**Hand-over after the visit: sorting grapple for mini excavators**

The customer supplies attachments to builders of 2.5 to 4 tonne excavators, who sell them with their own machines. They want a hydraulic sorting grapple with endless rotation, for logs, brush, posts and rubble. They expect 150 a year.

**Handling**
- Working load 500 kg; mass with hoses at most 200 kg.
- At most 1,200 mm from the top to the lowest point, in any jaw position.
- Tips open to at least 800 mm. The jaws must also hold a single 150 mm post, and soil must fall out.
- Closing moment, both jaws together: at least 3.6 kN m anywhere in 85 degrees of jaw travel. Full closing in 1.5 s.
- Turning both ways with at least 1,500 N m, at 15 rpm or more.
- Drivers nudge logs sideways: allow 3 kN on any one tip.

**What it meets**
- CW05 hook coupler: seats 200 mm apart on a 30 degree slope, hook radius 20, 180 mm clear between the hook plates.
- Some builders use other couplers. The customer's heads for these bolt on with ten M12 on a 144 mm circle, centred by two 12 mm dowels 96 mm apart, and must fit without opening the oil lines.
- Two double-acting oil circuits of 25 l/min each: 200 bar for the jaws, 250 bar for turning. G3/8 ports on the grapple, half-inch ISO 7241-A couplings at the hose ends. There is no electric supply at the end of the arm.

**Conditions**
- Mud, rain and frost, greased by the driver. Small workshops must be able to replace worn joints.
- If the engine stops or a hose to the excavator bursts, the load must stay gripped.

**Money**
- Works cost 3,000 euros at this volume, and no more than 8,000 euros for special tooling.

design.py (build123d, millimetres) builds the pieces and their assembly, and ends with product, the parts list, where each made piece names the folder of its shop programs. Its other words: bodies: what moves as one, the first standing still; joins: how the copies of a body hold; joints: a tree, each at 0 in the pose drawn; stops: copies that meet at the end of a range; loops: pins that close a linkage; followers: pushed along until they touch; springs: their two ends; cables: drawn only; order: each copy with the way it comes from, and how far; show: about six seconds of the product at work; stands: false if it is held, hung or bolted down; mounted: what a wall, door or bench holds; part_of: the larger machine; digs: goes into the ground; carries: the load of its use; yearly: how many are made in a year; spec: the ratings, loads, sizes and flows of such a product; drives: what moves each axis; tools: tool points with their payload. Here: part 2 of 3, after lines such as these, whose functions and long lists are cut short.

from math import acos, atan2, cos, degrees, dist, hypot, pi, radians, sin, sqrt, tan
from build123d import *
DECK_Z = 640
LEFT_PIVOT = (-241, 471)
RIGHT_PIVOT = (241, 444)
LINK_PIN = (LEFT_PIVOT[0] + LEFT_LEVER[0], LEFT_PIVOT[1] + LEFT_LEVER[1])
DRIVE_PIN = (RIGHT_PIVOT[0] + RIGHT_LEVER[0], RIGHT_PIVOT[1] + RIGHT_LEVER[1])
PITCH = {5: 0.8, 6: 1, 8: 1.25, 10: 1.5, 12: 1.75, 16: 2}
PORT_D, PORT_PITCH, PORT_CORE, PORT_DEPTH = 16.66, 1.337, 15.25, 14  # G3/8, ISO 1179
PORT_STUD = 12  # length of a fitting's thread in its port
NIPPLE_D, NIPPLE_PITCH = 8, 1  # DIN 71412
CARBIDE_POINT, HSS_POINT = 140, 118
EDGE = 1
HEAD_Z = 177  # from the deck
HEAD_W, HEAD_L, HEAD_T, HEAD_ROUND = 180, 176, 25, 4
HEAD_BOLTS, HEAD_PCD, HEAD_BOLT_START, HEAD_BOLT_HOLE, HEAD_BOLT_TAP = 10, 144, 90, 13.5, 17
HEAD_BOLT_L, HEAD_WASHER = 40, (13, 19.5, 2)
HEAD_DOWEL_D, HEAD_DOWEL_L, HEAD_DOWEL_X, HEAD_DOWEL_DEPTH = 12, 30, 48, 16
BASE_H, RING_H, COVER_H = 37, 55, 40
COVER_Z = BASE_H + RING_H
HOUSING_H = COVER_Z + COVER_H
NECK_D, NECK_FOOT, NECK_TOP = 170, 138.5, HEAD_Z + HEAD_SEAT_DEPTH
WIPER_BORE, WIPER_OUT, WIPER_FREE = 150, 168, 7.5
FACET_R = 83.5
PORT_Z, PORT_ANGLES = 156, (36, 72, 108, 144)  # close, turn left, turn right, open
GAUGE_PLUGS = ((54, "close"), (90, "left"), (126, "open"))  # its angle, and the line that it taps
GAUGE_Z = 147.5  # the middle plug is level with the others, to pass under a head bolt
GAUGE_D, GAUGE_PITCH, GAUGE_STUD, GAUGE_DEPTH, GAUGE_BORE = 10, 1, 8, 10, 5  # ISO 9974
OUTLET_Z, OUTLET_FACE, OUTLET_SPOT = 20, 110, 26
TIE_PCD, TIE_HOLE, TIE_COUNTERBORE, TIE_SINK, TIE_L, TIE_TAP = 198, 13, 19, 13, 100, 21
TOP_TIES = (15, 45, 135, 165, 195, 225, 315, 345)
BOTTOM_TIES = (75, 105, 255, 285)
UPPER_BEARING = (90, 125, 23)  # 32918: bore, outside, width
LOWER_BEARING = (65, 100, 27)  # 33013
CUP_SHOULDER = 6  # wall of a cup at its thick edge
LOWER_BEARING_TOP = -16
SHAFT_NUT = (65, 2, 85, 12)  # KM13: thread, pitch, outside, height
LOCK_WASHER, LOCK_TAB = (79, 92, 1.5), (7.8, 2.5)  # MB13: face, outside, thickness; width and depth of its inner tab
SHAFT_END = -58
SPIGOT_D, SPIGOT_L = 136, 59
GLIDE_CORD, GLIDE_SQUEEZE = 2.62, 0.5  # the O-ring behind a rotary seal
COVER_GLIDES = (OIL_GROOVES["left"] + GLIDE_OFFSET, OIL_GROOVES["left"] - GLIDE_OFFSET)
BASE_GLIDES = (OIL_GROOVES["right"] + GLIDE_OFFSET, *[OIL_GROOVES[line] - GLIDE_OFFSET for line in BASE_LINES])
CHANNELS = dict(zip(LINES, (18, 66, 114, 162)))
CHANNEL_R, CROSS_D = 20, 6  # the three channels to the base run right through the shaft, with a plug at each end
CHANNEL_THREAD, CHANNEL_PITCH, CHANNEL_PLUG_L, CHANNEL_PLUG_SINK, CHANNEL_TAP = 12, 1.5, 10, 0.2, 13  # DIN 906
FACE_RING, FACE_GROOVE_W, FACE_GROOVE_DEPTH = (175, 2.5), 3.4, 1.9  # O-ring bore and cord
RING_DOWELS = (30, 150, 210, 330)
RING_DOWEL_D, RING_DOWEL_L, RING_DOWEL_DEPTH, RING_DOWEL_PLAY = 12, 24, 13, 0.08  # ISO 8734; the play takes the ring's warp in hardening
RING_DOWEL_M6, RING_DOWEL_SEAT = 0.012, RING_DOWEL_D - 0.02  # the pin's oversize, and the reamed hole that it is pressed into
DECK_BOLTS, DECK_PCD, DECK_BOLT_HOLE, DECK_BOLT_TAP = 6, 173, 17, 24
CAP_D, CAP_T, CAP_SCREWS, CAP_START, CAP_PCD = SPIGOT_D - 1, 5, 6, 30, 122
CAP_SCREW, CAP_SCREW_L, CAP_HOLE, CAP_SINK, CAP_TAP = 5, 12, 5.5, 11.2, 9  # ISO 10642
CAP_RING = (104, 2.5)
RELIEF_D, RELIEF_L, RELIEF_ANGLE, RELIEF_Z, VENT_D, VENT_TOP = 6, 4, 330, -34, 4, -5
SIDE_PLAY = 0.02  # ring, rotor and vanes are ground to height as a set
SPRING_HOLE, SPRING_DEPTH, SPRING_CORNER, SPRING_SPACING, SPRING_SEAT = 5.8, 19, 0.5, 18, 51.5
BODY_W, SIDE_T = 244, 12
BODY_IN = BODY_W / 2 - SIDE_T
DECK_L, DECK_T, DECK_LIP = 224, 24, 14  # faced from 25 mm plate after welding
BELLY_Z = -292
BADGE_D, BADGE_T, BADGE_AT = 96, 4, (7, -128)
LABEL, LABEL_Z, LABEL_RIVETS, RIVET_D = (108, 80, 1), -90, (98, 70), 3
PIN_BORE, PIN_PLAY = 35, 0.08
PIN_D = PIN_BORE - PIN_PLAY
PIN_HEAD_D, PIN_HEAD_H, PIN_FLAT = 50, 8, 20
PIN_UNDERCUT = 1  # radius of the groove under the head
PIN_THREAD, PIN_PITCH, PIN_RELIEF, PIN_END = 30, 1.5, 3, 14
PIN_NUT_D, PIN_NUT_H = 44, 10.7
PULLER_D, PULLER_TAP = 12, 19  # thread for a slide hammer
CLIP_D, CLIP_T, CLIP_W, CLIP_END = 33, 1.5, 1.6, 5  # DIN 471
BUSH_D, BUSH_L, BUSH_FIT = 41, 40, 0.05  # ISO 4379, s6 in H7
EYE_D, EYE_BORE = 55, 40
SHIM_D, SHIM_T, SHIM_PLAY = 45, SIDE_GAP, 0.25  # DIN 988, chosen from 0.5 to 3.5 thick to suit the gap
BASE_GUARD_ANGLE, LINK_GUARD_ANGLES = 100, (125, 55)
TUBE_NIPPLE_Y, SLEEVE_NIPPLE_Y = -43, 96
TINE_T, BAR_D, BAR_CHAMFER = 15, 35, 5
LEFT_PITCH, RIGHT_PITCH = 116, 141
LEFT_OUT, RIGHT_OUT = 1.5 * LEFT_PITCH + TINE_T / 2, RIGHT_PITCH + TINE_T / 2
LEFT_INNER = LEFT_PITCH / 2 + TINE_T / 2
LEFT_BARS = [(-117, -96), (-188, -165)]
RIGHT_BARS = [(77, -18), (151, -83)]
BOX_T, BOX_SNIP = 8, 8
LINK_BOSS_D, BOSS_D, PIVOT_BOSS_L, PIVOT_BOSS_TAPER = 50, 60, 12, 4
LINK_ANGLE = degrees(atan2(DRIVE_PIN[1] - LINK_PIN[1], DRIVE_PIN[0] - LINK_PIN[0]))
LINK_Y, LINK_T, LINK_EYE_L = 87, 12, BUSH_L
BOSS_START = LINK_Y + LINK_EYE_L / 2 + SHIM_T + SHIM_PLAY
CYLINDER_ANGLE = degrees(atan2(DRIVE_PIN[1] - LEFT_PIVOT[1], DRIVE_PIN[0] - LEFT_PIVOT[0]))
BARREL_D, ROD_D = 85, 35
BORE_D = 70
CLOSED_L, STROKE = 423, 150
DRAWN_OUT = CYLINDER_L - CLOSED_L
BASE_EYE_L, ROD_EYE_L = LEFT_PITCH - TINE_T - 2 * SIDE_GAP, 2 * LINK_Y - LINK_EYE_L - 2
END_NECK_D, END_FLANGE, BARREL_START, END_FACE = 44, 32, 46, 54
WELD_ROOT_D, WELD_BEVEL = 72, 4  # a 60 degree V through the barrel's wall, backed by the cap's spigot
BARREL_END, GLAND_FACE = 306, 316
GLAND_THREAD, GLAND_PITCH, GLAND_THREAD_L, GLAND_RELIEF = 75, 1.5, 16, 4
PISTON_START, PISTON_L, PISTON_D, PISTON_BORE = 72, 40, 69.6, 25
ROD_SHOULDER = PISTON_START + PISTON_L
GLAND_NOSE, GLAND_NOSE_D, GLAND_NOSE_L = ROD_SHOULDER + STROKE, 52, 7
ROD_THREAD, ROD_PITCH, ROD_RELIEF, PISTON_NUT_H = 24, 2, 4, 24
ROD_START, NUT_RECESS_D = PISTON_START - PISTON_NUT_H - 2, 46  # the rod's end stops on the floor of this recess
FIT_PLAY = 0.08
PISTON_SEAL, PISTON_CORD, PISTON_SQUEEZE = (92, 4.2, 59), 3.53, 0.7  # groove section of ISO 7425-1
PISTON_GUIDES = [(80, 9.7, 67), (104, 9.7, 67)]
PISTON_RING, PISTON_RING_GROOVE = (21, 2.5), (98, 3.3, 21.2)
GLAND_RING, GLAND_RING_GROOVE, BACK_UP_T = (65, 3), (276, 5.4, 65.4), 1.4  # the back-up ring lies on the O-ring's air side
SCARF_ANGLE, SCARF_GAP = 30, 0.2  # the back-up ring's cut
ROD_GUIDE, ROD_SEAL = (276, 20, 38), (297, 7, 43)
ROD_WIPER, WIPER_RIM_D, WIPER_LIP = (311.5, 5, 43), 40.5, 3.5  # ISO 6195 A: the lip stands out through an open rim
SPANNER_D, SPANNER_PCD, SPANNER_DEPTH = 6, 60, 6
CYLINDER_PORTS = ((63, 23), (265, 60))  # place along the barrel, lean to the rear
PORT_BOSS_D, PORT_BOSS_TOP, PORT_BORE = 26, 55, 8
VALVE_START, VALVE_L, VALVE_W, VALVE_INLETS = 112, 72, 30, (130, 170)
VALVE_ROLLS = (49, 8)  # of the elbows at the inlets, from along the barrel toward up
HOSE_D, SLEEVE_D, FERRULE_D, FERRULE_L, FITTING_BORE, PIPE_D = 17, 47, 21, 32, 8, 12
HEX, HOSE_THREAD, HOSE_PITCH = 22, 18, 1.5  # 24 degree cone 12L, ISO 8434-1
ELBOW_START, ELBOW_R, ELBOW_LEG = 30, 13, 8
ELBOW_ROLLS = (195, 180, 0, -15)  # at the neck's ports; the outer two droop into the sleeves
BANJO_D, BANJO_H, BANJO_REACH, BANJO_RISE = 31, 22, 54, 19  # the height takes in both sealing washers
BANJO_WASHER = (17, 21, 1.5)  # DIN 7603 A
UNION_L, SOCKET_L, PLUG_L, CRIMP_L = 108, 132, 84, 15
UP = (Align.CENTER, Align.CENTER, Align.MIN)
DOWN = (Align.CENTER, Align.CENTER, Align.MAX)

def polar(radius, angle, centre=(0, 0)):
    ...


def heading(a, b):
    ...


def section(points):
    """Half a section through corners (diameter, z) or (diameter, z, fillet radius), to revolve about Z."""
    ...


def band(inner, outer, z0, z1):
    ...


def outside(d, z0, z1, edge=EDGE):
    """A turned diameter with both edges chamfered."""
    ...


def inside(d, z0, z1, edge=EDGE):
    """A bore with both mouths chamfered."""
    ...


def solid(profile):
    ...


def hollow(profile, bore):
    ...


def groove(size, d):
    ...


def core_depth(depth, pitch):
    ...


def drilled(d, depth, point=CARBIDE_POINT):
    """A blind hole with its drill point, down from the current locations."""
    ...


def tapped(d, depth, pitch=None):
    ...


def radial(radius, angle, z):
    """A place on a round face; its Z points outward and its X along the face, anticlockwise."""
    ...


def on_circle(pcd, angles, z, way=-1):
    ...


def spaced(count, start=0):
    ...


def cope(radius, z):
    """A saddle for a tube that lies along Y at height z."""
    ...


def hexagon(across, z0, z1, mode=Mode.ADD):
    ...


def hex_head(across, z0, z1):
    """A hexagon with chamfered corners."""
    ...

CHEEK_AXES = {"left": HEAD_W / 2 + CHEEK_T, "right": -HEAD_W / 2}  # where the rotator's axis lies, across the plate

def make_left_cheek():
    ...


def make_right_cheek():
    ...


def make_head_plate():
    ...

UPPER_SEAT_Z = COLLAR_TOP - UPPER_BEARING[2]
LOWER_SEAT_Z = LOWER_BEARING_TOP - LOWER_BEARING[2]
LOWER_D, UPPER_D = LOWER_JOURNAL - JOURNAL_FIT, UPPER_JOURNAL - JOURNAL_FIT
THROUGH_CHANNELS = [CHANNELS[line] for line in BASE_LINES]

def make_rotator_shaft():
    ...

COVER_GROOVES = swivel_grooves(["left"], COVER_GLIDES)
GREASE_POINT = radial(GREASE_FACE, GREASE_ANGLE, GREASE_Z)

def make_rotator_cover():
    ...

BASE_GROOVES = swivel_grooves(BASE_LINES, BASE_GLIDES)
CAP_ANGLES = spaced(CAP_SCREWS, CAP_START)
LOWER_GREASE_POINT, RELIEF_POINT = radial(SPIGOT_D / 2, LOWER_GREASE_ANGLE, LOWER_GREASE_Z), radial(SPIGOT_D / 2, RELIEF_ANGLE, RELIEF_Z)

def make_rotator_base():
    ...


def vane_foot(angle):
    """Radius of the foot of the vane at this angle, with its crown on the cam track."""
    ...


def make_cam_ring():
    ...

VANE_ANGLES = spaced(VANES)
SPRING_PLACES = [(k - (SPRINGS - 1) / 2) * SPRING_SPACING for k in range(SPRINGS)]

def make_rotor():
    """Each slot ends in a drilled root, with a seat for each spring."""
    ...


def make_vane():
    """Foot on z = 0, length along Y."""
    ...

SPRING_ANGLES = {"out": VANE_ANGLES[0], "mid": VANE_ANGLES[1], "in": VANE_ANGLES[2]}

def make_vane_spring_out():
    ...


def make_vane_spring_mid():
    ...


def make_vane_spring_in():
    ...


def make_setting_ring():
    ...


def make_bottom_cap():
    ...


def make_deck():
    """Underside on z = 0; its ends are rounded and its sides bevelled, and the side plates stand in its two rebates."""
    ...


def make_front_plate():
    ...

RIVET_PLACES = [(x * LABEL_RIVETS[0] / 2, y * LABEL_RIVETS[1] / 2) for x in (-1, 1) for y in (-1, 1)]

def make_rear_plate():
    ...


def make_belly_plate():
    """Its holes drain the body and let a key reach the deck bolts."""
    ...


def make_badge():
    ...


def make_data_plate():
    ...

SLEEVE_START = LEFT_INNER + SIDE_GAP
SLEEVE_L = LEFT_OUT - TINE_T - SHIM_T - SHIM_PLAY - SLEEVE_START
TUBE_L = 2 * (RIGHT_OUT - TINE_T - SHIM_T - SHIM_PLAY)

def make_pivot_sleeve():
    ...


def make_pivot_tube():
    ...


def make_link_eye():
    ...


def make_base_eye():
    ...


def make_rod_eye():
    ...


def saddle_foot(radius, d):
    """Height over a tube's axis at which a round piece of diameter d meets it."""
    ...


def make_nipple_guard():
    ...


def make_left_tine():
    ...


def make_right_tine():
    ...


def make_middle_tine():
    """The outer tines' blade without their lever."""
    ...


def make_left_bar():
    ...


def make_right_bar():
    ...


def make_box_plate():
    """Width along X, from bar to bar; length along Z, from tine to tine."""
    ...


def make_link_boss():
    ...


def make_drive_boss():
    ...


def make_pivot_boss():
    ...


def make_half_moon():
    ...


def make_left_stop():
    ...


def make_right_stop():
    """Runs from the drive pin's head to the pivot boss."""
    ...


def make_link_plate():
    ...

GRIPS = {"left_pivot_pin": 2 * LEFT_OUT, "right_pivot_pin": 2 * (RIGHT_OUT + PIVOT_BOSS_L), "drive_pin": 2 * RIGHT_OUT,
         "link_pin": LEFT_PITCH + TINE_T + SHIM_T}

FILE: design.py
PIN_HEAD = [(PIN_D, 0), *outside(PIN_HEAD_D, 0, PIN_HEAD_H, 0.5)]


def pin_profile(name):
    grip = GRIPS[name]
    if name == "link_pin":
        return [(PIN_D - 2, -grip - CLIP_END), (PIN_D, -grip - CLIP_END + 1), *PIN_HEAD]
    return [(PIN_THREAD - 2.4, -grip - PIN_END), (PIN_THREAD, -grip - PIN_END + 1.2), (PIN_THREAD, PIN_RELIEF - grip), (PIN_D - 2, PIN_RELIEF - grip),
            (PIN_D, PIN_RELIEF + 2 - grip), *PIN_HEAD]


def pin_groove(name):
    """The circlip groove of a link pin, or the thread relief of a long pin."""
    grip = GRIPS[name]
    return (-grip - 0.2 - CLIP_W / 2, CLIP_W, CLIP_D) if name == "link_pin" else (PIN_RELIEF / 2 - grip, PIN_RELIEF, PIN_THREAD - 2.4)


def pin(name):
    with BuildPart() as p:
        revolve(solid(pin_profile(name)))
        revolve(groove(pin_groove(name), PIN_HEAD_D), mode=Mode.SUBTRACT)
        with Locations((0, 0, -PIN_UNDERCUT)):
            Torus(PIN_D / 2, PIN_UNDERCUT, mode=Mode.SUBTRACT)
        split(bisect_by=Plane.YZ.offset(PIN_FLAT), keep=Keep.BOTTOM)
        with Locations((0, 0, PIN_HEAD_H)):
            tapped(PULLER_D, PULLER_TAP)
    return p.part


def make_left_pivot_pin():
    return pin("left_pivot_pin")


def make_right_pivot_pin():
    return pin("right_pivot_pin")


def make_drive_pin():
    return pin("drive_pin")


def make_link_pin():
    return pin("link_pin")


# ================================================================ Cylinder: Z along it, X up, Y to the front
PILOT_D = BORE_D - FIT_PLAY
END_CAP_PROFILE = [(END_NECK_D, saddle_foot(EYE_D / 2, END_NECK_D)), (END_NECK_D, END_FLANGE), (BARREL_D - 4, END_FLANGE), (BARREL_D, END_FLANGE + 2),
                   (BARREL_D, BARREL_START - WELD_BEVEL), (WELD_ROOT_D, BARREL_START), (PILOT_D, BARREL_START),
                   *outside(PILOT_D, BARREL_START, END_FACE)[2:]]
THREAD_START = BARREL_END - GLAND_THREAD_L
BARREL_PROFILE = [(WELD_ROOT_D, BARREL_START), (BARREL_D, BARREL_START + WELD_BEVEL), *outside(BARREL_D, BARREL_START, BARREL_END, 0.5)[2:]]
BARREL_BORE = [*inside(BORE_D, BARREL_START, BARREL_END, 0.3)[:2], (BORE_D, THREAD_START - GLAND_RELIEF - 5),
               (BORE_D + 3, THREAD_START - GLAND_RELIEF), (GLAND_THREAD, THREAD_START - GLAND_RELIEF), (GLAND_THREAD, BARREL_END - 0.5),
               (GLAND_THREAD + 1, BARREL_END)]
BARREL_RELIEF = (THREAD_START - GLAND_RELIEF / 2, GLAND_RELIEF, GLAND_THREAD + 0.5)


def make_end_cap():
    with BuildPart() as p:
        revolve(solid(END_CAP_PROFILE))
        with Locations((0, 0, ROD_START)):
            Cylinder(NUT_RECESS_D / 2, END_FACE, align=UP, mode=Mode.SUBTRACT)
        cope(EYE_D / 2, 0)
    return p.part


def make_barrel():
    with BuildPart() as p:
        revolve(hollow(BARREL_PROFILE, BARREL_BORE))
        revolve(groove(BARREL_RELIEF, BORE_D), mode=Mode.SUBTRACT)
        # The ports are drilled through their welded bosses, and the core drill's point comes out within the port's bore
        with Locations(*[cylinder_port(k, PORT_BOSS_TOP) for k in (0, 1)]):
            drilled(PORT_CORE, core_depth(PORT_DEPTH, PORT_PITCH), HSS_POINT)
        with Locations(*[radial(BARREL_D / 2, -lean, z) for z, lean in CYLINDER_PORTS]):
            Cylinder(PORT_BORE / 2, BARREL_D / 4, align=DOWN, mode=Mode.SUBTRACT)
    return p.part


PORT_BOSS_FOOT = round(saddle_foot(BARREL_D / 2, PORT_BOSS_D), 1)


def make_port_boss():
    with BuildPart() as p:
        revolve(hollow([(PORT_BOSS_D, PORT_BOSS_FOOT), *outside(PORT_BOSS_D, PORT_BOSS_FOOT, PORT_BOSS_TOP, 0.5)[2:]],
                       [(PORT_CORE, PORT_BOSS_FOOT), (PORT_CORE, PORT_BOSS_TOP)]))
        with Locations((0, 0, PORT_BOSS_TOP)):
            Cylinder(PORT_D / 2, PORT_DEPTH, align=DOWN, mode=Mode.SUBTRACT)
        cope(BARREL_D / 2, 0)
    return p.part


ROD_RUN_D = ROD_D - FIT_PLAY
ROD_SPIGOT_D = PISTON_BORE - 0.05
ROD_PROFILE = [(ROD_THREAD - 3, ROD_START), (ROD_THREAD, ROD_START + 1.5), (ROD_THREAD, PISTON_START + ROD_RELIEF),
               (ROD_SPIGOT_D, PISTON_START + ROD_RELIEF + 1), (ROD_SPIGOT_D, ROD_SHOULDER), (ROD_RUN_D - 2, ROD_SHOULDER),
               (ROD_RUN_D, ROD_SHOULDER + 3), (ROD_RUN_D, CLOSED_L - saddle_foot(EYE_D / 2, ROD_D))]
ROD_GROOVES = [(PISTON_START + ROD_RELIEF / 2, ROD_RELIEF, ROD_THREAD - 3), PISTON_RING_GROOVE]


def make_rod():
    with BuildPart() as p:
        revolve(solid(ROD_PROFILE))
        for size in ROD_GROOVES:
            revolve(groove(size, ROD_D), mode=Mode.SUBTRACT)
        cope(EYE_D / 2, CLOSED_L)
    return p.part


PISTON_PROFILE = outside(PISTON_D, PISTON_START, ROD_SHOULDER, 0.5)
PISTON_HOLE = inside(PISTON_BORE, PISTON_START, ROD_SHOULDER)


def make_piston():
    with BuildPart() as p:
        revolve(hollow(PISTON_PROFILE, PISTON_HOLE))
        for size in (PISTON_SEAL, *PISTON_GUIDES):
            revolve(groove(size, BARREL_D), mode=Mode.SUBTRACT)
    return p.part


GLAND_PROFILE = [*outside(GLAND_NOSE_D, GLAND_NOSE, GLAND_FACE)[:2], (GLAND_NOSE_D, GLAND_NOSE + GLAND_NOSE_L),
                 (PILOT_D - 2, GLAND_NOSE + GLAND_NOSE_L), (PILOT_D, GLAND_NOSE + GLAND_NOSE_L + 2), (PILOT_D, THREAD_START),
                 (GLAND_THREAD - 2.4, THREAD_START), (GLAND_THREAD, THREAD_START + 1.2), (GLAND_THREAD, BARREL_END),
                 *outside(BARREL_D, BARREL_END, GLAND_FACE, 0.5)]
GLAND_HOLE = ROD_D + 0.4
GLAND_BORE = [*inside(GLAND_HOLE, GLAND_NOSE, GLAND_FACE, 0.5)[:2], (GLAND_HOLE, ROD_WIPER[0]), (WIPER_RIM_D, ROD_WIPER[0]),
              *inside(WIPER_RIM_D, GLAND_NOSE, GLAND_FACE, 0.5)[2:]]
GLAND_GROOVES = [GLAND_RING_GROOVE, (BARREL_END - 1.5, 3, GLAND_THREAD - 2.4)]


def make_gland():
    with BuildPart() as p:
        revolve(hollow(GLAND_PROFILE, GLAND_BORE))
        for size in GLAND_GROOVES:
            revolve(groove(size, GLAND_THREAD + 1), mode=Mode.SUBTRACT)
        for size in (ROD_GUIDE, ROD_SEAL, ROD_WIPER):
            revolve(groove(size, ROD_D), mode=Mode.SUBTRACT)
        with on_circle(SPANNER_PCD, (90, 270), GLAND_FACE):
            drilled(SPANNER_D, SPANNER_DEPTH)
    return p.part


# ================================================================ Bought parts
def shank(d, length):
    return [(d - 1.2, -length), (d, 0.6 - length), (d, 0)]


def socket_screw(d, length):
    with BuildPart() as p:
        revolve(solid([*shank(d, length), (1.5 * d, 0), (1.5 * d, 0.9 * d), (1.32 * d, d)]))
        hexagon(d - 2, 0.45 * d, d, Mode.SUBTRACT)
    return p.part


def hex_bolt(d, length):
    with BuildPart() as p:
        revolve(solid(shank(d, length)))
        add(hex_head(1.5 * d, 0, 0.625 * d))
    return p.part


def button_screw(d, length):
    with BuildPart() as p:
        revolve(solid([*shank(d, length), (1.75 * d, 0), (1.75 * d, 0.08 * d), (1.58 * d, 0.22 * d), (1.25 * d, 0.42 * d), (0.85 * d, 0.55 * d)]))
        hexagon(d * 2 / 3, 0.15 * d, d, Mode.SUBTRACT)
    return p.part


def make_cap_screw():
    with BuildPart() as p:
        revolve(solid([*shank(CAP_SCREW, CAP_SCREW_L)[:2], (CAP_SCREW, (CAP_SCREW - CAP_SINK) / 2), (CAP_SINK, 0)]))
        hexagon(3, -2, 0, Mode.SUBTRACT)
    return p.part


def make_channel_plug():
    with BuildPart() as p:
        revolve(solid(shank(CHANNEL_THREAD, CHANNEL_PLUG_L)))
        hexagon(6, -5, 0, Mode.SUBTRACT)
    return p.part


def make_relief_valve():
    with BuildPart() as p:
        revolve(solid([*shank(RELIEF_D, RELIEF_L), (6, 6), (5, 7)]))
        add(hex_head(9, 0, 4))
    return p.part


def make_gauge_plug():
    with BuildPart() as p:
        revolve(solid([*shank(GAUGE_D, GAUGE_STUD), (14, 0), (14, 3.5), (13, 4)]))
        hexagon(5, -1, 4, Mode.SUBTRACT)
    return p.part


def dowel(d, length):
    with BuildPart() as p:
        revolve(solid(outside(d, 0, length, d / 10)))
    return p.part


def ring(inner, outer, z0, z1):
    with BuildPart() as p:
        revolve(band(inner, outer, z0, z1))
    return p.part


def washer_ring(bore, d, thickness):
    return ring(bore, d, 0, thickness)


def o_ring(size):
    with BuildPart() as p:
        Torus((size[0] + size[1]) / 2, size[1] / 2)
    return p.part


def glide_ring(size, running, cord, squeeze):
    """A PTFE ring on the running diameter, and behind it the O-ring that the groove's floor squeezes."""
    _, width, floor = size
    way = 1 if floor > running else -1
    back = floor - 2 * way * (cord - squeeze)
    with BuildPart() as p:
        revolve(band(*sorted((running, back + 0.6 * way)), 0.1 - width / 2, width / 2 - 0.1))
        Torus((back + way * cord) / 2, cord / 2)
    return p.part


def make_rod_seal():
    _, width, floor = ROD_SEAL
    half, back, crown = width / 2 - 0.1, ROD_RUN_D + 1.2, ROD_RUN_D - 1
    with BuildPart() as p:
        revolve(section([(floor, -half), (back, -half), (crown, -half / 3), (crown, half / 3), (back, half), (floor, half)]))
    return p.part


def make_rod_wiper():
    """Its heel lies in the groove, and its lip stands out of the gland and presses on the rod."""
    _, width, floor = ROD_WIPER
    half, back, lip = width / 2 - 0.1, ROD_RUN_D + 1.2, width / 2 + WIPER_LIP
    with BuildPart() as p:
        revolve(section([(floor, -half), (back, -half), (back, 0), (ROD_RUN_D - 1, lip - 1), (ROD_RUN_D - 1, lip), (ROD_RUN_D + 1, lip),
                         (WIPER_RIM_D - 0.5, half + 1), (WIPER_RIM_D - 0.5, half), (floor, half)]))
    return p.part


def guide_ring(size, running):
    """A straight-cut wear ring."""
    _, width, floor = size
    with BuildPart() as p:
        revolve(band(min(floor, running), max(floor, running), 0.1 - width / 2, width / 2 - 0.1), revolution_arc=356)
    return p.part


def make_back_up_ring():
    """It lies against the outer wall of the gland's O-ring groove; a scarf cut lets it open over the gland."""
    middle, width, floor = GLAND_RING_GROOVE
    top = middle + width / 2
    with BuildPart() as p:
        revolve(band(floor, BORE_D, top - BACK_UP_T, top))
        with Locations(Location((floor / 2, 0, top - BACK_UP_T / 2), (SCARF_ANGLE, 0, 0))):
            Box(floor / 2, floor / 2, SCARF_GAP, mode=Mode.SUBTRACT)
    return p.part


def race(size, z):
    """Diameter of a cup's raceway at height z."""
    _, d, width = size
    return d - 2 * CUP_SHOULDER + 10 * z / width


def bearing_cup(size):
    """Its thick edge stands on z = 0."""
    _, d, width = size
    with BuildPart() as p:
        revolve(section([(race(size, 0), 0), (d - 2, 0), (d, 1), (d, 0.8 * width), (race(size, 0.8 * width), 0.8 * width)]))
    return p.part


def bearing_cone(size):
    """With its rollers and cage."""
    bore, _, width = size
    rollers = [(race(size, z) - 0.1, z) for z in (2, 0.8 * width - 0.5)]
    with BuildPart() as p:
        revolve(section([(bore, 1), (bore + 2, 0), (bore + 9, 0), (bore + 10, 2), *rollers, (bore + 16, 0.85 * width), (bore + 16, width),
                         (bore + 3.2, width), (bore, width - 1.6)]))
    return p.part


def make_shaft_nut():
    size, _, d, height = SHAFT_NUT
    with BuildPart() as p:
        revolve(hollow([(LOCK_WASHER[0], 0), (d, 1.7), *outside(d, 0, height, 0.5)[2:]], [(size, 0), (size, height)]))
        with PolarLocations(d / 2, 4, 45):
            Box(6, 7, 2 * height, mode=Mode.SUBTRACT)
    return p.part


def make_lock_washer():
    """Its inner tab lies in the shaft's slot, and one of its outer tabs is bent into a slot of the nut."""
    (face, d, thickness), (tab_w, tab_depth) = LOCK_WASHER, LOCK_TAB
    with BuildPart() as p:
        with BuildSketch():
            Circle(face / 2)
            Circle(SHAFT_NUT[0] / 2 + 0.1, mode=Mode.SUBTRACT)
            with Locations((SHAFT_NUT[0] / 2, 0)):
                Rectangle(2 * tab_depth, tab_w)
            with Locations(*[Location(polar(face / 2 - 1, a), a) for a in spaced(19, 45)[1:]]):
                Rectangle((d - face) / 2 + 1, 6, align=(Align.MIN, Align.CENTER))
        extrude(amount=thickness)
        with BuildSketch(Plane.XZ.rotated((0, 0, 45))):
            root, bend = face / 2 - 1, face / 2 + 0.3
            Polygon((root, 0), (bend + thickness, 0), (bend + thickness, 6), (bend, 6), (bend, thickness), (root, thickness), align=None)
        extrude(amount=3, both=True)
    return p.part


def lock_nut(thread, d, height):
    """A slotted round nut with a locking collar."""
    with BuildPart() as p:
        revolve(hollow([*outside(d, 0, 0.65 * height, 0.6), (d - 8, 0.65 * height), (d - 8, height - 1), (d - 10, height)],
                       [(thread, 0), (thread, height)]))
        with PolarLocations(d / 2, 4, 45):
            Box(5, 5, 2 * height, mode=Mode.SUBTRACT)
    return p.part


def make_piston_nut():
    with BuildPart() as p:
        add(hex_head(36, 0, PISTON_NUT_H))
        Hole(ROD_THREAD / 2)
    return p.part


def make_bush():
    """With a grease hole on +X and a ring groove."""
    with BuildPart() as p:
        revolve(hollow(outside(BUSH_D + BUSH_FIT, 0, BUSH_L, 0.8), inside(PIN_BORE, 0, BUSH_L, 0.5)))
        revolve(groove((BUSH_L / 2, 5, PIN_BORE + 2), PIN_BORE - 1), mode=Mode.SUBTRACT)
        with Locations(radial(BUSH_D / 2 + 1, 0, BUSH_L / 2)):
            Cylinder(3, BUSH_D / 4, align=DOWN, mode=Mode.SUBTRACT)
    return p.part


def make_circlip():
    with BuildPart() as p:
        revolve(band(CLIP_D, CLIP_D + 8, 0, CLIP_T), revolution_arc=335)
    return p.part


def make_grease_nipple():
    with BuildPart() as p:
        revolve(solid([*shank(NIPPLE_D, 5.5), (6, 0), (6, 4), (4.5, 5.5), (4.5, 6.5), (6.5, 8), (6.5, 9), (3.5, 11)]))
        add(hex_head(9, 0, 3.5))
    return p.part


def make_drive_rivet():
    with BuildPart() as p:
        revolve(solid([*shank(RIVET_D, 6), (5.2, 0), (4.8, 0.9), (2.5, 1.8)]))
    return p.part


def make_adapter():
    with BuildPart() as p:
        revolve(solid([*shank(PORT_D, PORT_STUD), (HOSE_THREAD, 0), (HOSE_THREAD, 19)]))
        add(hex_head(HEX, 0, 8))
        Hole(FITTING_BORE / 2)
    return p.part


def ferrule(z0, z1, bore=0):
    """Half the section of a crimped ferrule with its mouth at z1."""
    edge, middle = 0.7 if z1 > z0 else -0.7, (z0 + z1) / 2
    return section([(bore, z0), (FERRULE_D - 1.4, z0), (FERRULE_D, z0 + edge), (FERRULE_D, z1), (HOSE_D + 0.2, z1), (HOSE_D + 0.2, middle),
                    (bore, middle)])


def elbow_end(angle):
    """Where the ferrule of a hose elbow begins; the elbow bends toward +X."""
    x, z = polar(ELBOW_R, 180 - angle, (ELBOW_R, ELBOW_START))
    return Location((x, 0, z), (0, angle, 0)) * Location((0, 0, ELBOW_LEG))


def hose_elbow(angle):
    with BuildPart() as p:
        add(hex_head(HEX, 10, 26))
        Cylinder(HOSE_THREAD / 2, 19, align=UP, mode=Mode.SUBTRACT)
        Hole(FITTING_BORE / 2)
        with BuildLine(Plane.XZ) as way:
            lead = Line((0, 25), (0, ELBOW_START))
            bend = JernArc(lead @ 1, (0, 1), ELBOW_R, -angle)
            PolarLine(bend @ 1, ELBOW_LEG + 1, 90 - angle)
        with BuildSketch(Plane.XY.offset(25)):
            Circle(PIPE_D / 2)
            Circle(FITTING_BORE / 2, mode=Mode.SUBTRACT)
        sweep(path=way.wire())
        with Locations(elbow_end(angle)):
            add(Solid.revolve(ferrule(0, FERRULE_L, FITTING_BORE).face(), 360, Axis.Z))
    return p.part


def banjo_eye():
    """A ball with a ring room round the bolt; z = 0 is the port's face, a washer's thickness away."""
    foot, top = BANJO_WASHER[2], BANJO_H - BANJO_WASHER[2]
    with BuildPart() as p:
        with Locations((0, 0, BANJO_H / 2)):
            Sphere(BANJO_D / 2)
        revolve(hollow([(2 * BANJO_D, foot), (2 * BANJO_D, top)],
                       [(PORT_D + 0.2, foot), (PORT_D + 0.2, 5), (PORT_D + 5, 6), (PORT_D + 5, BANJO_H - 6), (PORT_D + 0.2, BANJO_H - 5),
                        (PORT_D + 0.2, top)]), mode=Mode.INTERSECT)
    return p.part


BANJO_AXIS = Location((0, 0, BANJO_H / 2), (0, 90, 0))


def make_banjo():
    with BuildPart() as p:
        add(banjo_eye())
        with Locations(BANJO_AXIS):
            add(Solid.revolve(band(FITTING_BORE, 15, 12, BANJO_REACH - FERRULE_L + 1).face(), 360, Axis.Z))
            add(Solid.revolve(ferrule(BANJO_REACH - FERRULE_L, BANJO_REACH, FITTING_BORE).face(), 360, Axis.Z))
            Cylinder(FITTING_BORE / 2, BANJO_D, align=UP, mode=Mode.SUBTRACT)
    return p.part

def make_banjo_bolt():
    with BuildPart() as p:
        revolve(solid(shank(PORT_D, BANJO_H + PORT_STUD)))
        add(hex_head(HEX, 0, 8))
        with Locations((0, 0, -5)):
            Cylinder(FITTING_BORE / 2, 2 * BANJO_H, align=DOWN, mode=Mode.SUBTRACT)
        with Locations((0, 0, -BANJO_H / 2)):
            Cylinder(3, HEX, rotation=(0, 90, 0), mode=Mode.SUBTRACT)
    return p.part


VALVE_R = PORT_BOSS_TOP + BANJO_H / 2
VALVE_FRAME = Rotation(0, 0, -CYLINDER_PORTS[0][1])


def cylinder_port(k, radius):
    return radial(radius, -CYLINDER_PORTS[k][1], CYLINDER_PORTS[k][0])


def valve_inlet(z):
    return VALVE_FRAME * Plane(origin=(VALVE_R, VALVE_W / 2, z), x_dir=(0, 0, -1), z_dir=(0, 1, 0)).location


def make_check_valve():
    """A block with two inlets, and a pipe and banjo to each cylinder port."""
    with BuildPart() as p:
        with Locations(VALVE_FRAME * Location((VALVE_R, 0, VALVE_START))):
            Box(VALVE_W, VALVE_W, VALVE_L, align=UP)
        chamfer(p.edges(), EDGE)
        with Locations(*[cylinder_port(k, PORT_BOSS_TOP) for k in (0, 1)]):
            add(banjo_eye())
        for k, (end, inlet) in enumerate(zip((VALVE_START, VALVE_START + VALVE_L), VALVE_INLETS)):
            start, eye_centre = (VALVE_FRAME * Location((VALVE_R, 0, end))).position, cylinder_port(k, VALVE_R).position
            length = (eye_centre - start).length
            with Locations(Plane(origin=start, z_dir=eye_centre - start).location):
                add(Solid.revolve(band(FITTING_BORE, PIPE_D, -3, length - 13).face(), 360, Axis.Z))
                add(hex_head(19, 5, 19))
                with Locations((0, 0, -4)):
                    Cylinder(FITTING_BORE / 2, length, align=UP, mode=Mode.SUBTRACT)
            with Locations(VALVE_FRAME * Location((VALVE_R, 0, (end + inlet) / 2))):
                Cylinder(FITTING_BORE / 2 + 0.5, abs(end - inlet) - 3, mode=Mode.SUBTRACT)
            with Locations(valve_inlet(inlet)):
                Cylinder(PORT_D / 2, VALVE_W / 2 + 5, align=DOWN, mode=Mode.SUBTRACT)
    return p.part


def make_hose_union():
    with BuildPart() as p:
        revolve(ferrule(FERRULE_L, 0))
        revolve(solid([(16, FERRULE_L - 1), (16, UNION_L - FERRULE_L + 1)]))
        revolve(ferrule(UNION_L - FERRULE_L, UNION_L))
        add(hex_head(19, 36, 43))
        add(hex_head(HEX, 46, 61))
        add(hex_head(HEX, 64, 72))
        Hole(FITTING_BORE / 2)
    return p.part


def make_coupling_socket():
    """ISO 7241-A; its hose enters at z = 0."""
    with BuildPart() as p:
        revolve(ferrule(FERRULE_L, 0))
        revolve(solid([(16, FERRULE_L - 1), (16, 52), (26, 52), (26, 82), (31, 84), (31, 96), (36, 97), (36, 104), (34, 105), (34, 116), (38, 118),
                       (38, SOCKET_L - 2), (35, SOCKET_L)]))
        add(hex_head(HEX, 36, 50))
        add(hex_head(27, 58, 78))
        Hole(FITTING_BORE / 2)
        with Locations((0, 0, SOCKET_L)):
            Cylinder(10.3, 22, align=DOWN, mode=Mode.SUBTRACT)
    return p.part


def make_coupling_plug():
    """ISO 7241-A; its nose lies below z = 0, in the socket."""
    with BuildPart() as p:
        revolve(solid([(18, -22), (20.5, -20), (20.5, 0), (26, 0), (26, 30), (16, 30), (16, PLUG_L - FERRULE_L + 1)]))
        revolve(ferrule(PLUG_L - FERRULE_L, PLUG_L))
        add(hex_head(27, 6, 26))
        add(hex_head(HEX, 33, 47))
        Hole(FITTING_BORE / 2)
    return p.part


def make_dust_cap():
    with BuildPart() as p:
        revolve(section([(24, 0), (32, 0), (32, 22), (36, 22), (36, 25), (32, 25), (32, 27), (36, 27), (36, 30), (9, 31), (9, 35), (13, 36), (13, 39),
                         (0, 39), (0, 27), (24, 27)]))
    return p.part


# ================================================================ Places
def across(point, y, turn=0, way=-1):
    """At (x, z) and y, with Z toward the front (-1) or the rear (1), and X at an angle from the right."""
    x, z = polar(1, turn)
    return Plane(origin=(point[0], y, point[1]), x_dir=(x, 0, z), z_dir=(0, way, 0)).location


def outward(point, y, turn):
    """On the axis of an eye, with Z pointing out at an angle and Y along the eye."""
    x, z = polar(1, turn)
    return Plane(origin=(point[0], y, point[1]), x_dir=(z, 0, -x), z_dir=(x, 0, z)).location


def lifted(z):
    return Location((0, 0, z))


def shifted(origin, offset):
    return origin[0] + offset[0], origin[1] + offset[1]


def along(a, b):
    return Plane(origin=a, z_dir=Vector(b) - Vector(a)).location


FLIP = Rotation(180, 0, 0)
DECK = lifted(DECK_Z)
HEAD, NECK = DECK * lifted(HEAD_Z), DECK * lifted(NECK_TOP)
CYLINDER = outward(LEFT_PIVOT, 0, CYLINDER_ANGLE) * Rotation(0, 0, 180)
ROD = CYLINDER * lifted(DRAWN_OUT)
LEFT_TURN, RIGHT_TURN = heading(LINK_PIN, LEFT_PIVOT), heading(RIGHT_PIVOT, DRIVE_PIN)
SIDES = (-1, 1)
BOX_TURN = heading(*RIGHT_BARS)
BOX_MIDDLE = shifted(RIGHT_PIVOT, [sum(values) / 2 for values in zip(*RIGHT_BARS)])
# The two lower plates come first, each time from front to rear
BOX_PLATES = [across(BOX_MIDDLE, y, BOX_TURN) * Location((0, s * (BAR_D - BOX_T) / 2, 0))
              for s in SIDES for y in (-TINE_T / 2, RIGHT_PITCH - TINE_T / 2)]
VANE_Z = BASE_H + RING_H / 2
SPRING_SEATS = {name: [(k, DECK * radial(SPRING_SEAT, a, VANE_Z + z))
                       for k, a in enumerate(VANE_ANGLES, 1) if abs((a + 90) % 180 - 90) == angle for z in SPRING_PLACES]
                for name, angle in SPRING_ANGLES.items()}
LINK_EYES = [(point, s * LINK_Y, angle) for s in SIDES for point, angle in zip((LINK_PIN, DRIVE_PIN), LINK_GUARD_ANGLES)]
GUARDED = [*LINK_EYES, (LEFT_PIVOT, 0, BASE_GUARD_ANGLE), (DRIVE_PIN, 0, 90 + CYLINDER_ANGLE)]
NIPPLES = [*GUARDED, *[(LEFT_PIVOT, s * SLEEVE_NIPPLE_Y, 90) for s in SIDES], (RIGHT_PIVOT, TUBE_NIPPLE_Y, 90)]
BUSHES = [*[across(point, y + BUSH_L / 2, angle) for point, y, angle in LINK_EYES],
          *[across(point, s * (length / 2 - BUSH_L), 90, s)
            for point, length in ((LEFT_PIVOT, BASE_EYE_L), (DRIVE_PIN, ROD_EYE_L), (RIGHT_PIVOT, TUBE_L)) for s in SIDES],
          *[across(LEFT_PIVOT, s * y, 90, s) for s in SIDES for y in (SLEEVE_NIPPLE_Y - BUSH_L / 2, SLEEVE_START + SLEEVE_L - BUSH_L)]]
SHIMMED = [(LEFT_PIVOT, LEFT_OUT - TINE_T), (LINK_PIN, BOSS_START), (RIGHT_PIVOT, RIGHT_OUT - TINE_T), (DRIVE_PIN, BOSS_START),
           (LINK_PIN, LEFT_INNER - TINE_T)]
PIN_HEADS = {"Left pivot pin-1": across(LEFT_PIVOT, LEFT_OUT, LEFT_TURN + 180, 1),
             "Right pivot pin-1": across(RIGHT_PIVOT, RIGHT_OUT + PIVOT_BOSS_L, RIGHT_TURN, 1),
             "Drive pin-1": across(DRIVE_PIN, RIGHT_OUT, RIGHT_TURN + 180, 1), "Link pin-1": across(LINK_PIN, -LEFT_OUT, LEFT_TURN),
             "Link pin-2": across(LINK_PIN, LEFT_OUT, LEFT_TURN, 1)}
NECK_PORTS = [DECK * radial(FACET_R, a, PORT_Z) * Rotation(0, 0, roll) for a, roll in zip(PORT_ANGLES, ELBOW_ROLLS)]
VALVE_PORTS = [CYLINDER * valve_inlet(z) * Rotation(0, 0, -roll) for z, roll in zip(VALVE_INLETS, VALVE_ROLLS)]
ELBOWS = [(NECK_PORTS[1], 90), (NECK_PORTS[2], 90), (NECK_PORTS[0], 45), (NECK_PORTS[3], 45), (VALVE_PORTS[0], 90), (VALVE_PORTS[1], 45)]
BANJOS = [across((0, DECK_Z + OUTLET_Z), s * OUTLET_FACE, 180 - BANJO_RISE, s) for s in SIDES]
BANJO_PORTS = BANJOS + [CYLINDER * cylinder_port(k, PORT_BOSS_TOP) for k in (0, 1)]
CAP_FACE = DECK * lifted(-SPIGOT_L - CAP_T)

# The stored hoses lie round the tines: where each fitting starts, and a point that it aims at
UNIONS = [along((-300, 132, 11), (-203, 84, 11)), along((414, -181, 94), (323, -140, 54)), along((-366, -8, 11), (-300, -78, 14)),
          along((424, -307, 64), (324, -334, 34))]
COUPLINGS = [along((-62, 24, 19), (139, -58, 19)), along((-111, -240, 19), (88, -329, 19))]
DUST_CAPS = [along((8, -130, 18), (30, -104, 18)), along((84, -130, 18), (98, -102, 18)), along((-253, -172, 0), (-253, -172, 1))]

if __name__ == "__main__":
    left_tine, right_tine, left_bar, right_bar = make_left_tine(), make_right_tine(), make_left_bar(), make_right_bar()
    box_plate = make_box_plate()
    link_boss, drive_boss, pivot_boss, half_moon, link_pin = make_link_boss(), make_drive_boss(), make_pivot_boss(), make_half_moon(), make_link_pin()
    sleeve, link_plate, link_eye, guard, port_boss = make_pivot_sleeve(), make_link_plate(), make_link_eye(), make_nipple_guard(), make_port_boss()
    vane, spring_out, spring_mid, spring_in = make_vane(), make_vane_spring_out(), make_vane_spring_mid(), make_vane_spring_in()
    head_bolt, tie_screw, deck_bolt = hex_bolt(12, HEAD_BOLT_L), socket_screw(12, TIE_L), socket_screw(16, 45)
    washer, banjo_washer = washer_ring(*HEAD_WASHER), washer_ring(*BANJO_WASHER)
    cap_screw, pin_screw, channel_plug, gauge_plug = make_cap_screw(), button_screw(PULLER_D, 16), make_channel_plug(), make_gauge_plug()
    head_dowel, ring_dowel, rivet = dowel(HEAD_DOWEL_D, HEAD_DOWEL_L), dowel(RING_DOWEL_D + RING_DOWEL_M6, RING_DOWEL_L), make_drive_rivet()
    face_ring, piston_guide = o_ring(FACE_RING), guide_ring(PISTON_GUIDES[0], BORE_D - 0.05)
    cover_glide = glide_ring(COVER_GROOVES[-1], UPPER_D, GLIDE_CORD, GLIDE_SQUEEZE)
    base_glide = glide_ring(BASE_GROOVES[-1], LOWER_D, GLIDE_CORD, GLIDE_SQUEEZE)
    bush, circlip, nipple = make_bush(), make_circlip(), make_grease_nipple()
    shim, pin_nut = washer_ring(PIN_BORE + 0.1, SHIM_D, SHIM_T), lock_nut(PIN_THREAD, PIN_NUT_D, PIN_NUT_H)
    adapter, elbow_90, elbow_45, banjo, banjo_bolt = make_adapter(), hose_elbow(90), hose_elbow(45), make_banjo(), make_banjo_bolt()
    union, socket, plug, dust_cap = make_hose_union(), make_coupling_socket(), make_coupling_plug(), make_dust_cap()
    upper_seat, lower_seat = DECK * lifted(UPPER_SEAT_Z), DECK * lifted(LOWER_BEARING_TOP) * FLIP
    squeezed = FACE_GROOVE_DEPTH / 2

    assembly = Compound(children=[
        HEAD * make_head_plate(),  # Head plate-1
        HEAD * Plane.YZ.offset(-CHEEK_AXES["left"]).location * make_left_cheek(),  # Left cheek-1
        HEAD * Plane.YZ.offset(-CHEEK_AXES["right"]).location * make_right_cheek(),  # Right cheek-1
        *[HEAD * Location((*polar(HEAD_PCD / 2, a), HEAD_T)) * washer for a in spaced(HEAD_BOLTS, HEAD_BOLT_START)],  # Head washer
        *[HEAD * Location((*polar(HEAD_PCD / 2, a), HEAD_T + HEAD_WASHER[2])) * head_bolt for a in spaced(HEAD_BOLTS, HEAD_BOLT_START)],  # Head bolt
        *[NECK * Location((s * HEAD_DOWEL_X, 0, 1 - HEAD_DOWEL_DEPTH)) * head_dowel for s in SIDES],  # Head dowel
        DECK * make_rotator_shaft(),  # Rotator shaft-1
        *[NECK * Location((*polar(CHANNEL_R, a), -CHANNEL_PLUG_SINK)) * channel_plug for a in CHANNELS.values()],  # Channel plug
        *[DECK * Location((*polar(CHANNEL_R, a), SHAFT_END + CHANNEL_PLUG_SINK)) * FLIP * channel_plug for a in THROUGH_CHANNELS],  # Channel plug
        *[DECK * radial(FACET_R, a, GAUGE_Z) * gauge_plug for a, _ in GAUGE_PLUGS],  # Gauge plug
        DECK * lifted(HOUSING_H) * ring(WIPER_BORE, WIPER_OUT, 0, WIPER_FREE),  # Face wiper-1
        upper_seat * bearing_cone(UPPER_BEARING),  # Upper bearing cone-1
        upper_seat * bearing_cup(UPPER_BEARING),  # Upper bearing cup-1
        lower_seat * bearing_cone(LOWER_BEARING),  # Lower bearing cone-1
        lower_seat * bearing_cup(LOWER_BEARING),  # Lower bearing cup-1
        DECK * lifted(LOWER_BEARING_TOP) * make_setting_ring(),  # Setting ring-1
        DECK * lifted(LOWER_SEAT_Z) * FLIP * make_lock_washer(),  # Lock washer-1
        DECK * lifted(LOWER_SEAT_Z - LOCK_WASHER[2]) * FLIP * make_shaft_nut(),  # Shaft nut-1
        DECK * lifted(BASE_H + SIDE_PLAY) * make_rotor(),  # Rotor-1
        *[DECK * radial(vane_foot(a), a, VANE_Z) * vane for a in VANE_ANGLES],  # Vane
        *[place * spring_out for _, place in SPRING_SEATS["out"]],  # Vane spring out
        *[place * spring_mid for _, place in SPRING_SEATS["mid"]],  # Vane spring mid
        *[place * spring_in for _, place in SPRING_SEATS["in"]],  # Vane spring in
        DECK * make_rotator_cover(),  # Rotator cover-1
        DECK * lifted(BASE_H) * make_cam_ring(),  # Cam ring-1
        DECK * make_rotator_base(),  # Rotator base-1
        *[DECK * lifted(z) * cover_glide for z in COVER_GLIDES],  # Upper rotary seal
        *[DECK * lifted(z) * base_glide for z in BASE_GLIDES],  # Rotary seal
        *[DECK * lifted(z) * face_ring for z in (COVER_Z + squeezed, BASE_H - squeezed)],  # Face O-ring
        *[DECK * Location((*polar(TIE_PCD / 2, a), z - RING_DOWEL_L / 2)) * ring_dowel for z in (COVER_Z, BASE_H) for a in RING_DOWELS],  # Ring dowel
        *[DECK * Location((*polar(TIE_PCD / 2, a), HOUSING_H - TIE_SINK)) * tie_screw for a in TOP_TIES],  # Tie screw
        *[DECK * Location((*polar(TIE_PCD / 2, a), TIE_SINK)) * FLIP * tie_screw for a in BOTTOM_TIES],  # Tie screw
        DECK * lifted(squeezed - SPIGOT_L) * o_ring(CAP_RING),  # Cap O-ring-1
        CAP_FACE * make_bottom_cap(),  # Bottom cap-1
        *[CAP_FACE * Location(polar(CAP_PCD / 2, a)) * FLIP * cap_screw for a in CAP_ANGLES],  # Cap screw
        DECK * RELIEF_POINT * make_relief_valve(),  # Relief valve-1
        DECK * lifted(-DECK_T) * make_deck(),  # Deck-1
        *[DECK * Location((*polar(DECK_PCD / 2, a), -DECK_T)) * FLIP * deck_bolt for a in spaced(DECK_BOLTS)],  # Deck bolt
        across((0, DECK_Z), -BODY_IN) * make_front_plate(),  # Front plate-1
        across((0, DECK_Z), BODY_W / 2) * make_rear_plate(),  # Rear plate-1
        DECK * lifted(BELLY_Z) * make_belly_plate(),  # Belly plate-1
        DECK * across(BADGE_AT, -BODY_W / 2) * make_badge(),  # Badge-1
        DECK * across((0, LABEL_Z), BODY_W / 2, way=1) * make_data_plate(),  # Data plate-1
        *[DECK * across((x, LABEL_Z + z), BODY_W / 2 + LABEL[2], way=1) * rivet for x, z in RIVET_PLACES],  # Drive rivet
        *[across(LEFT_PIVOT, s * SLEEVE_START, 90, s) * sleeve for s in SIDES],  # Pivot sleeve
        across(RIGHT_PIVOT, -TUBE_L / 2, 90, 1) * make_pivot_tube(),  # Pivot tube-1
        *[across(LEFT_PIVOT, k * LEFT_PITCH + TINE_T / 2) * left_tine for k in (-1.5, -0.5, 0.5, 1.5)],  # Left tine
        *[across(shifted(LEFT_PIVOT, bar), LEFT_OUT) * left_bar for bar in LEFT_BARS],  # Left bar
        *[across(LINK_PIN, s * BOSS_START, way=s) * link_boss for s in SIDES],  # Link boss
        across(LINK_PIN, -LEFT_OUT, LEFT_TURN) * half_moon,  # Half moon-1
        across(LINK_PIN, LEFT_OUT, LEFT_TURN, 1) * make_left_stop(),  # Left stop-1
        *[across(RIGHT_PIVOT, s * RIGHT_PITCH + TINE_T / 2) * right_tine for s in SIDES],  # Right tine
        across(RIGHT_PIVOT, TINE_T / 2) * make_middle_tine(),  # Middle tine-1
        *[across(shifted(RIGHT_PIVOT, bar), RIGHT_OUT) * right_bar for bar in RIGHT_BARS],  # Right bar
        *[place * box_plate for place in BOX_PLATES],  # Box plate
        *[across(DRIVE_PIN, s * BOSS_START, way=s) * drive_boss for s in SIDES],  # Drive boss
        *[across(RIGHT_PIVOT, s * RIGHT_OUT, way=s) * pivot_boss for s in SIDES],  # Pivot boss
        PIN_HEADS["Drive pin-1"] * make_right_stop(),  # Right stop-1
        PIN_HEADS["Right pivot pin-1"] * half_moon,  # Half moon-2
        PIN_HEADS["Left pivot pin-1"] * make_left_pivot_pin(),  # Left pivot pin-1
        PIN_HEADS["Right pivot pin-1"] * make_right_pivot_pin(),  # Right pivot pin-1
        PIN_HEADS["Drive pin-1"] * make_drive_pin(),  # Drive pin-1
        *[PIN_HEADS[f"Link pin-{k}"] * link_pin for k in (1, 2)],  # Link pin
        *[place * lifted(PIN_HEAD_H) * pin_screw for place in PIN_HEADS.values()],  # Pin screw
        *[place * lifted(-grip) * FLIP * pin_nut for place, grip in list(zip(PIN_HEADS.values(), GRIPS.values()))[:3]],  # Pin nut
        *[PIN_HEADS[f"Link pin-{k}"] * lifted(pin_groove("link_pin")[0] - CLIP_T / 2) * circlip for k in (1, 2)],  # Circlip
        *[across(point, s * y, way=-s) * shim for point, y in SHIMMED for s in SIDES],  # Shim
        *[across(LINK_PIN, s * LINK_Y + LINK_T / 2, LINK_ANGLE) * link_plate for s in SIDES],  # Link plate
        *[across(point, y + LINK_EYE_L / 2, angle) * link_eye for point, y, angle in LINK_EYES],  # Link eye
        *[outward(*place) * guard for place in GUARDED],  # Nipple guard
        *[outward(*place) * lifted(EYE_D / 2) * nipple for place in NIPPLES],  # Grease nipple
        DECK * GREASE_POINT * nipple,  # Grease nipple-10
        DECK * LOWER_GREASE_POINT * nipple,  # Grease nipple-11
        *[place * bush for place in BUSHES],  # Bush
        across(LEFT_PIVOT, BASE_EYE_L / 2, BASE_GUARD_ANGLE) * make_base_eye(),  # Base eye-1
        CYLINDER * make_end_cap(),  # End cap-1
        CYLINDER * make_barrel(),  # Barrel-1
        *[CYLINDER * cylinder_port(k, 0) * port_boss for k in (0, 1)],  # Port boss
        CYLINDER * make_gland(),  # Gland-1
        CYLINDER * lifted(GLAND_RING_GROOVE[0] - BACK_UP_T / 2) * o_ring(GLAND_RING),  # Gland O-ring-1
        CYLINDER * make_back_up_ring(),  # Back-up ring-1
        CYLINDER * lifted(ROD_GUIDE[0]) * guide_ring(ROD_GUIDE, ROD_D),  # Rod guide-1
        CYLINDER * lifted(ROD_SEAL[0]) * make_rod_seal(),  # Rod seal-1
        CYLINDER * lifted(ROD_WIPER[0]) * make_rod_wiper(),  # Rod wiper-1
        ROD * make_rod(),  # Rod-1
        across(DRIVE_PIN, ROD_EYE_L / 2, 90 + CYLINDER_ANGLE) * make_rod_eye(),  # Rod eye-1
        ROD * make_piston(),  # Piston-1
        ROD * lifted(PISTON_RING_GROOVE[0]) * o_ring(PISTON_RING),  # Piston O-ring-1
        ROD * lifted(PISTON_SEAL[0]) * glide_ring(PISTON_SEAL, BORE_D, PISTON_CORD, PISTON_SQUEEZE),  # Piston seal-1
        *[ROD * lifted(size[0]) * piston_guide for size in PISTON_GUIDES],  # Piston guide
        ROD * lifted(PISTON_START) * FLIP * make_piston_nut(),  # Piston nut-1
        CYLINDER * make_check_valve(),  # Check valve-1
        *[place * adapter for place in NECK_PORTS + VALVE_PORTS],  # Adapter
        *[place * elbow_90 for place, angle in ELBOWS if angle == 90],  # Elbow 90
        *[place * elbow_45 for place, angle in ELBOWS if angle == 45],  # Elbow 45
        *[place * banjo for place in BANJOS],  # Banjo
        *[place * lifted(z) * banjo_washer for z in (0, BANJO_H - BANJO_WASHER[2]) for place in BANJO_PORTS],  # Banjo washer
        *[place * lifted(BANJO_H) * banjo_bolt for place in BANJO_PORTS],  # Banjo bolt
        *[place * union for place in UNIONS],  # Hose union
        *[place * socket for place in COUPLINGS],  # Coupling socket
        *[place * lifted(SOCKET_L) * plug for place in COUPLINGS],  # Coupling plug
        *[place * dust_cap for place in DUST_CAPS],  # Dust cap
    ])


# ================================================================ Product
BLUE, S355, WEAR, CRMO = "#0a5fae paint", "structural steel S355", "wear steel 450 HB", "alloy steel 42CrMo4"


def made(material, finish, *names):
    return {name: {"folder": name.lower().replace(" ", "_"), "material": material, "finish": finish} for name in names}


def thread(male, d, pitch, start, end):
    return {"male": male, "d": d, "pitch": pitch, "from": start if isinstance(start, tuple) else (0, 0, start),
            "to": end if isinstance(end, tuple) else (0, 0, end)}


def bought(name, finish="zinc steel", material="steel", **more):
    return {"bought": name, "finish": finish, "material": material, **more}


def seal(name, material="rubber NBR"):
    return bought(name, "black rubber", material)


def copies(name, first, last=None):
    return [f"{name}-{k}" for k in (range(first, last + 1) if last else range(1, first + 1))]


def spot(place, z=0):
    return tuple((place * lifted(z)).position)


def aim(place, way=1):
    return tuple(Plane(place).z_dir * way)


def xyz(point, y=0):
    return point[0], y, point[1]


HOSE_NUT = [thread(False, HOSE_THREAD, HOSE_PITCH, 10, 19)]
# Tie screws are of class 12.9, head and deck bolts 10.9. The socket screws and the gland are set with thread-locker
PIECES = {
    **made(S355, BLUE, "Head plate", "Left cheek", "Right cheek", "Deck", "Front plate", "Rear plate", "Belly plate", "Badge", "Pivot sleeve",
           "Pivot tube", "Bottom cap", "Left bar", "Right bar", "Link boss", "Drive boss", "Pivot boss", "Half moon", "Left stop", "Right stop",
           "Link eye", "Nipple guard", "Base eye", "End cap", "Barrel", "Port boss", "Rod eye", "Box plate"),
    **made(WEAR, BLUE, "Left tine", "Right tine", "Middle tine", "Link plate"),
    **made(CRMO, BLUE, "Rotator shaft", "Cam ring", "Left pivot pin", "Right pivot pin", "Drive pin", "Link pin"),
    **made("steel C45", BLUE, "Rotator cover", "Rotator base", "Gland"),
    **made(CRMO, "steel", "Rotor"),
    **made("steel C45", "steel", "Piston", "Setting ring"),
    **made("tool steel O1", "steel", "Vane"),
    **made("spring steel", "steel", "Vane spring out", "Vane spring mid", "Vane spring in"),
    **made(S355, "chrome", "Rod"),
    **made("aluminium 5052-H32", "aluminium", "Data plate"),
    "Head bolt": {"bought": f"ISO4017 M12x{HEAD_BOLT_L}"},
    "Head dowel": {"bought": f"ISO2338 {HEAD_DOWEL_D}x{HEAD_DOWEL_L}"},
    "Ring dowel": bought(f"hardened dowel pin ISO 8734 {RING_DOWEL_D}x{RING_DOWEL_L}", "steel"),
    "Tie screw": {"bought": f"ISO4762 M12x{TIE_L}", "finish": "blackened steel"},
    "Deck bolt": {"bought": "ISO4762 M16x45"},
    "Cap screw": {"bought": f"ISO10642 M{CAP_SCREW}x{CAP_SCREW_L}"},
    "Face O-ring": {"bought": "ORING {}x{}".format(*FACE_RING), "material": "rubber NBR"},
    "Cap O-ring": {"bought": "ORING {}x{}".format(*CAP_RING), "material": "rubber NBR"},
    "Gland O-ring": {"bought": "ORING {}x{}".format(*GLAND_RING), "material": "rubber NBR"},
    "Piston O-ring": {"bought": "ORING {}x{}".format(*PISTON_RING), "material": "rubber NBR"},
    "Head washer": bought("wedge lock washer pair for M12, 13x19.5x2"),
    "Channel plug": bought("taper plug DIN 906 M12x1.5", threads=[thread(True, CHANNEL_THREAD, CHANNEL_PITCH, 0, -CHANNEL_PLUG_L)]),
    "Gauge plug": bought("screw plug ISO 9974 M10x1 with captive seal", "copper", threads=[thread(True, GAUGE_D, GAUGE_PITCH, 0, -GAUGE_STUD)]),
    "Relief valve": bought("grease relief valve M6, opens at 0.5 bar", threads=[thread(True, RELIEF_D, PITCH[RELIEF_D], 0, -RELIEF_L)]),
    "Piston nut": bought("all-metal lock nut DIN 980 V M24x2", threads=[thread(False, ROD_THREAD, ROD_PITCH, 0, PISTON_NUT_H)]),
    "Pin screw": bought("button head screw ISO 7380 M12x16", BLUE, threads=[thread(True, PULLER_D, PITCH[PULLER_D], 0, -16)]),
    # The pin nuts are run up just to the tines, and their own collars lock them there
    "Pin nut": bought("self-locking slotted nut GUK M30x1.5", BLUE, threads=[thread(False, PIN_THREAD, PIN_PITCH, 0, PIN_NUT_H)]),
    # The shaft nut is tightened to 300 N m, and clamps washer, cone and setting ring against the shaft's shoulder
    "Shaft nut": bought("bearing lock nut DIN 981 KM13, M65x2", "steel", threads=[thread(False, *SHAFT_NUT[:2], 0, SHAFT_NUT[3])]),
    "Lock washer": bought("tab washer DIN 5406 MB13", "steel"),
    "Upper bearing cone": bought("tapered roller bearing 32918, 90x125x23", "steel", grams=560),
    "Upper bearing cup": bought("tapered roller bearing 32918, 90x125x23", "steel", grams=270),
    "Lower bearing cone": bought("tapered roller bearing 33013, 65x100x27", "steel", grams=500),
    "Lower bearing cup": bought("tapered roller bearing 33013, 65x100x27", "steel", grams=260),
    "Face wiper": seal("V-ring wiper seal V-160L NBR"),
    "Upper rotary seal": seal("rotary seal 80x87.5x3.2, filled PTFE glide ring on an NBR O-ring, 300 bar"),
    "Rotary seal": seal("rotary seal 70x77.5x3.2, filled PTFE glide ring on an NBR O-ring, 300 bar"),
    "Piston seal": seal("piston seal 70x59x4.2, filled PTFE glide ring on an NBR O-ring, 500 bar"),
    "Rod seal": seal("rod seal 35x43x7 polyurethane, 400 bar", "TPU"),
    "Rod wiper": seal("wiper seal ISO 6195 A 35x43x5 polyurethane", "TPU"),
    "Back-up ring": bought("back-up ring 65.4x70x1.4 PTFE, scarf-cut", "white plastic", "PTFE", flexible=True),
    "Rod guide": bought("split guide ring 35x38x20", "brown plastic", "acetal (POM)", flexible=True),
    "Piston guide": bought("split guide ring 70x67x9.7", "brown plastic", "acetal (POM)", flexible=True),
    "Bush": bought("plain bush ISO 4379 35x41x40", "bronze", "phosphor bronze"),
    "Shim": bought("shim washer DIN 988 35x45x2", "steel"),
    "Circlip": bought("circlip DIN 471 35x1.5", "blackened steel", "spring steel", flexible=True),

    "Grease nipple": bought("grease nipple DIN 71412 A M8x1", threads=[thread(True, NIPPLE_D, NIPPLE_PITCH, 0, -5.5)]),
    "Drive rivet": bought("grooved drive stud ISO 8746 3x6"),
    "Check valve": bought("double pilot-operated check valve G3/8 with pipes and banjos, 350 bar 40 l/min", grams=750,
                          threads=[thread(False, PORT_D, PORT_PITCH, spot(valve_inlet(z)), spot(valve_inlet(z), -PORT_DEPTH - 2))
                                   for z in VALVE_INLETS]),
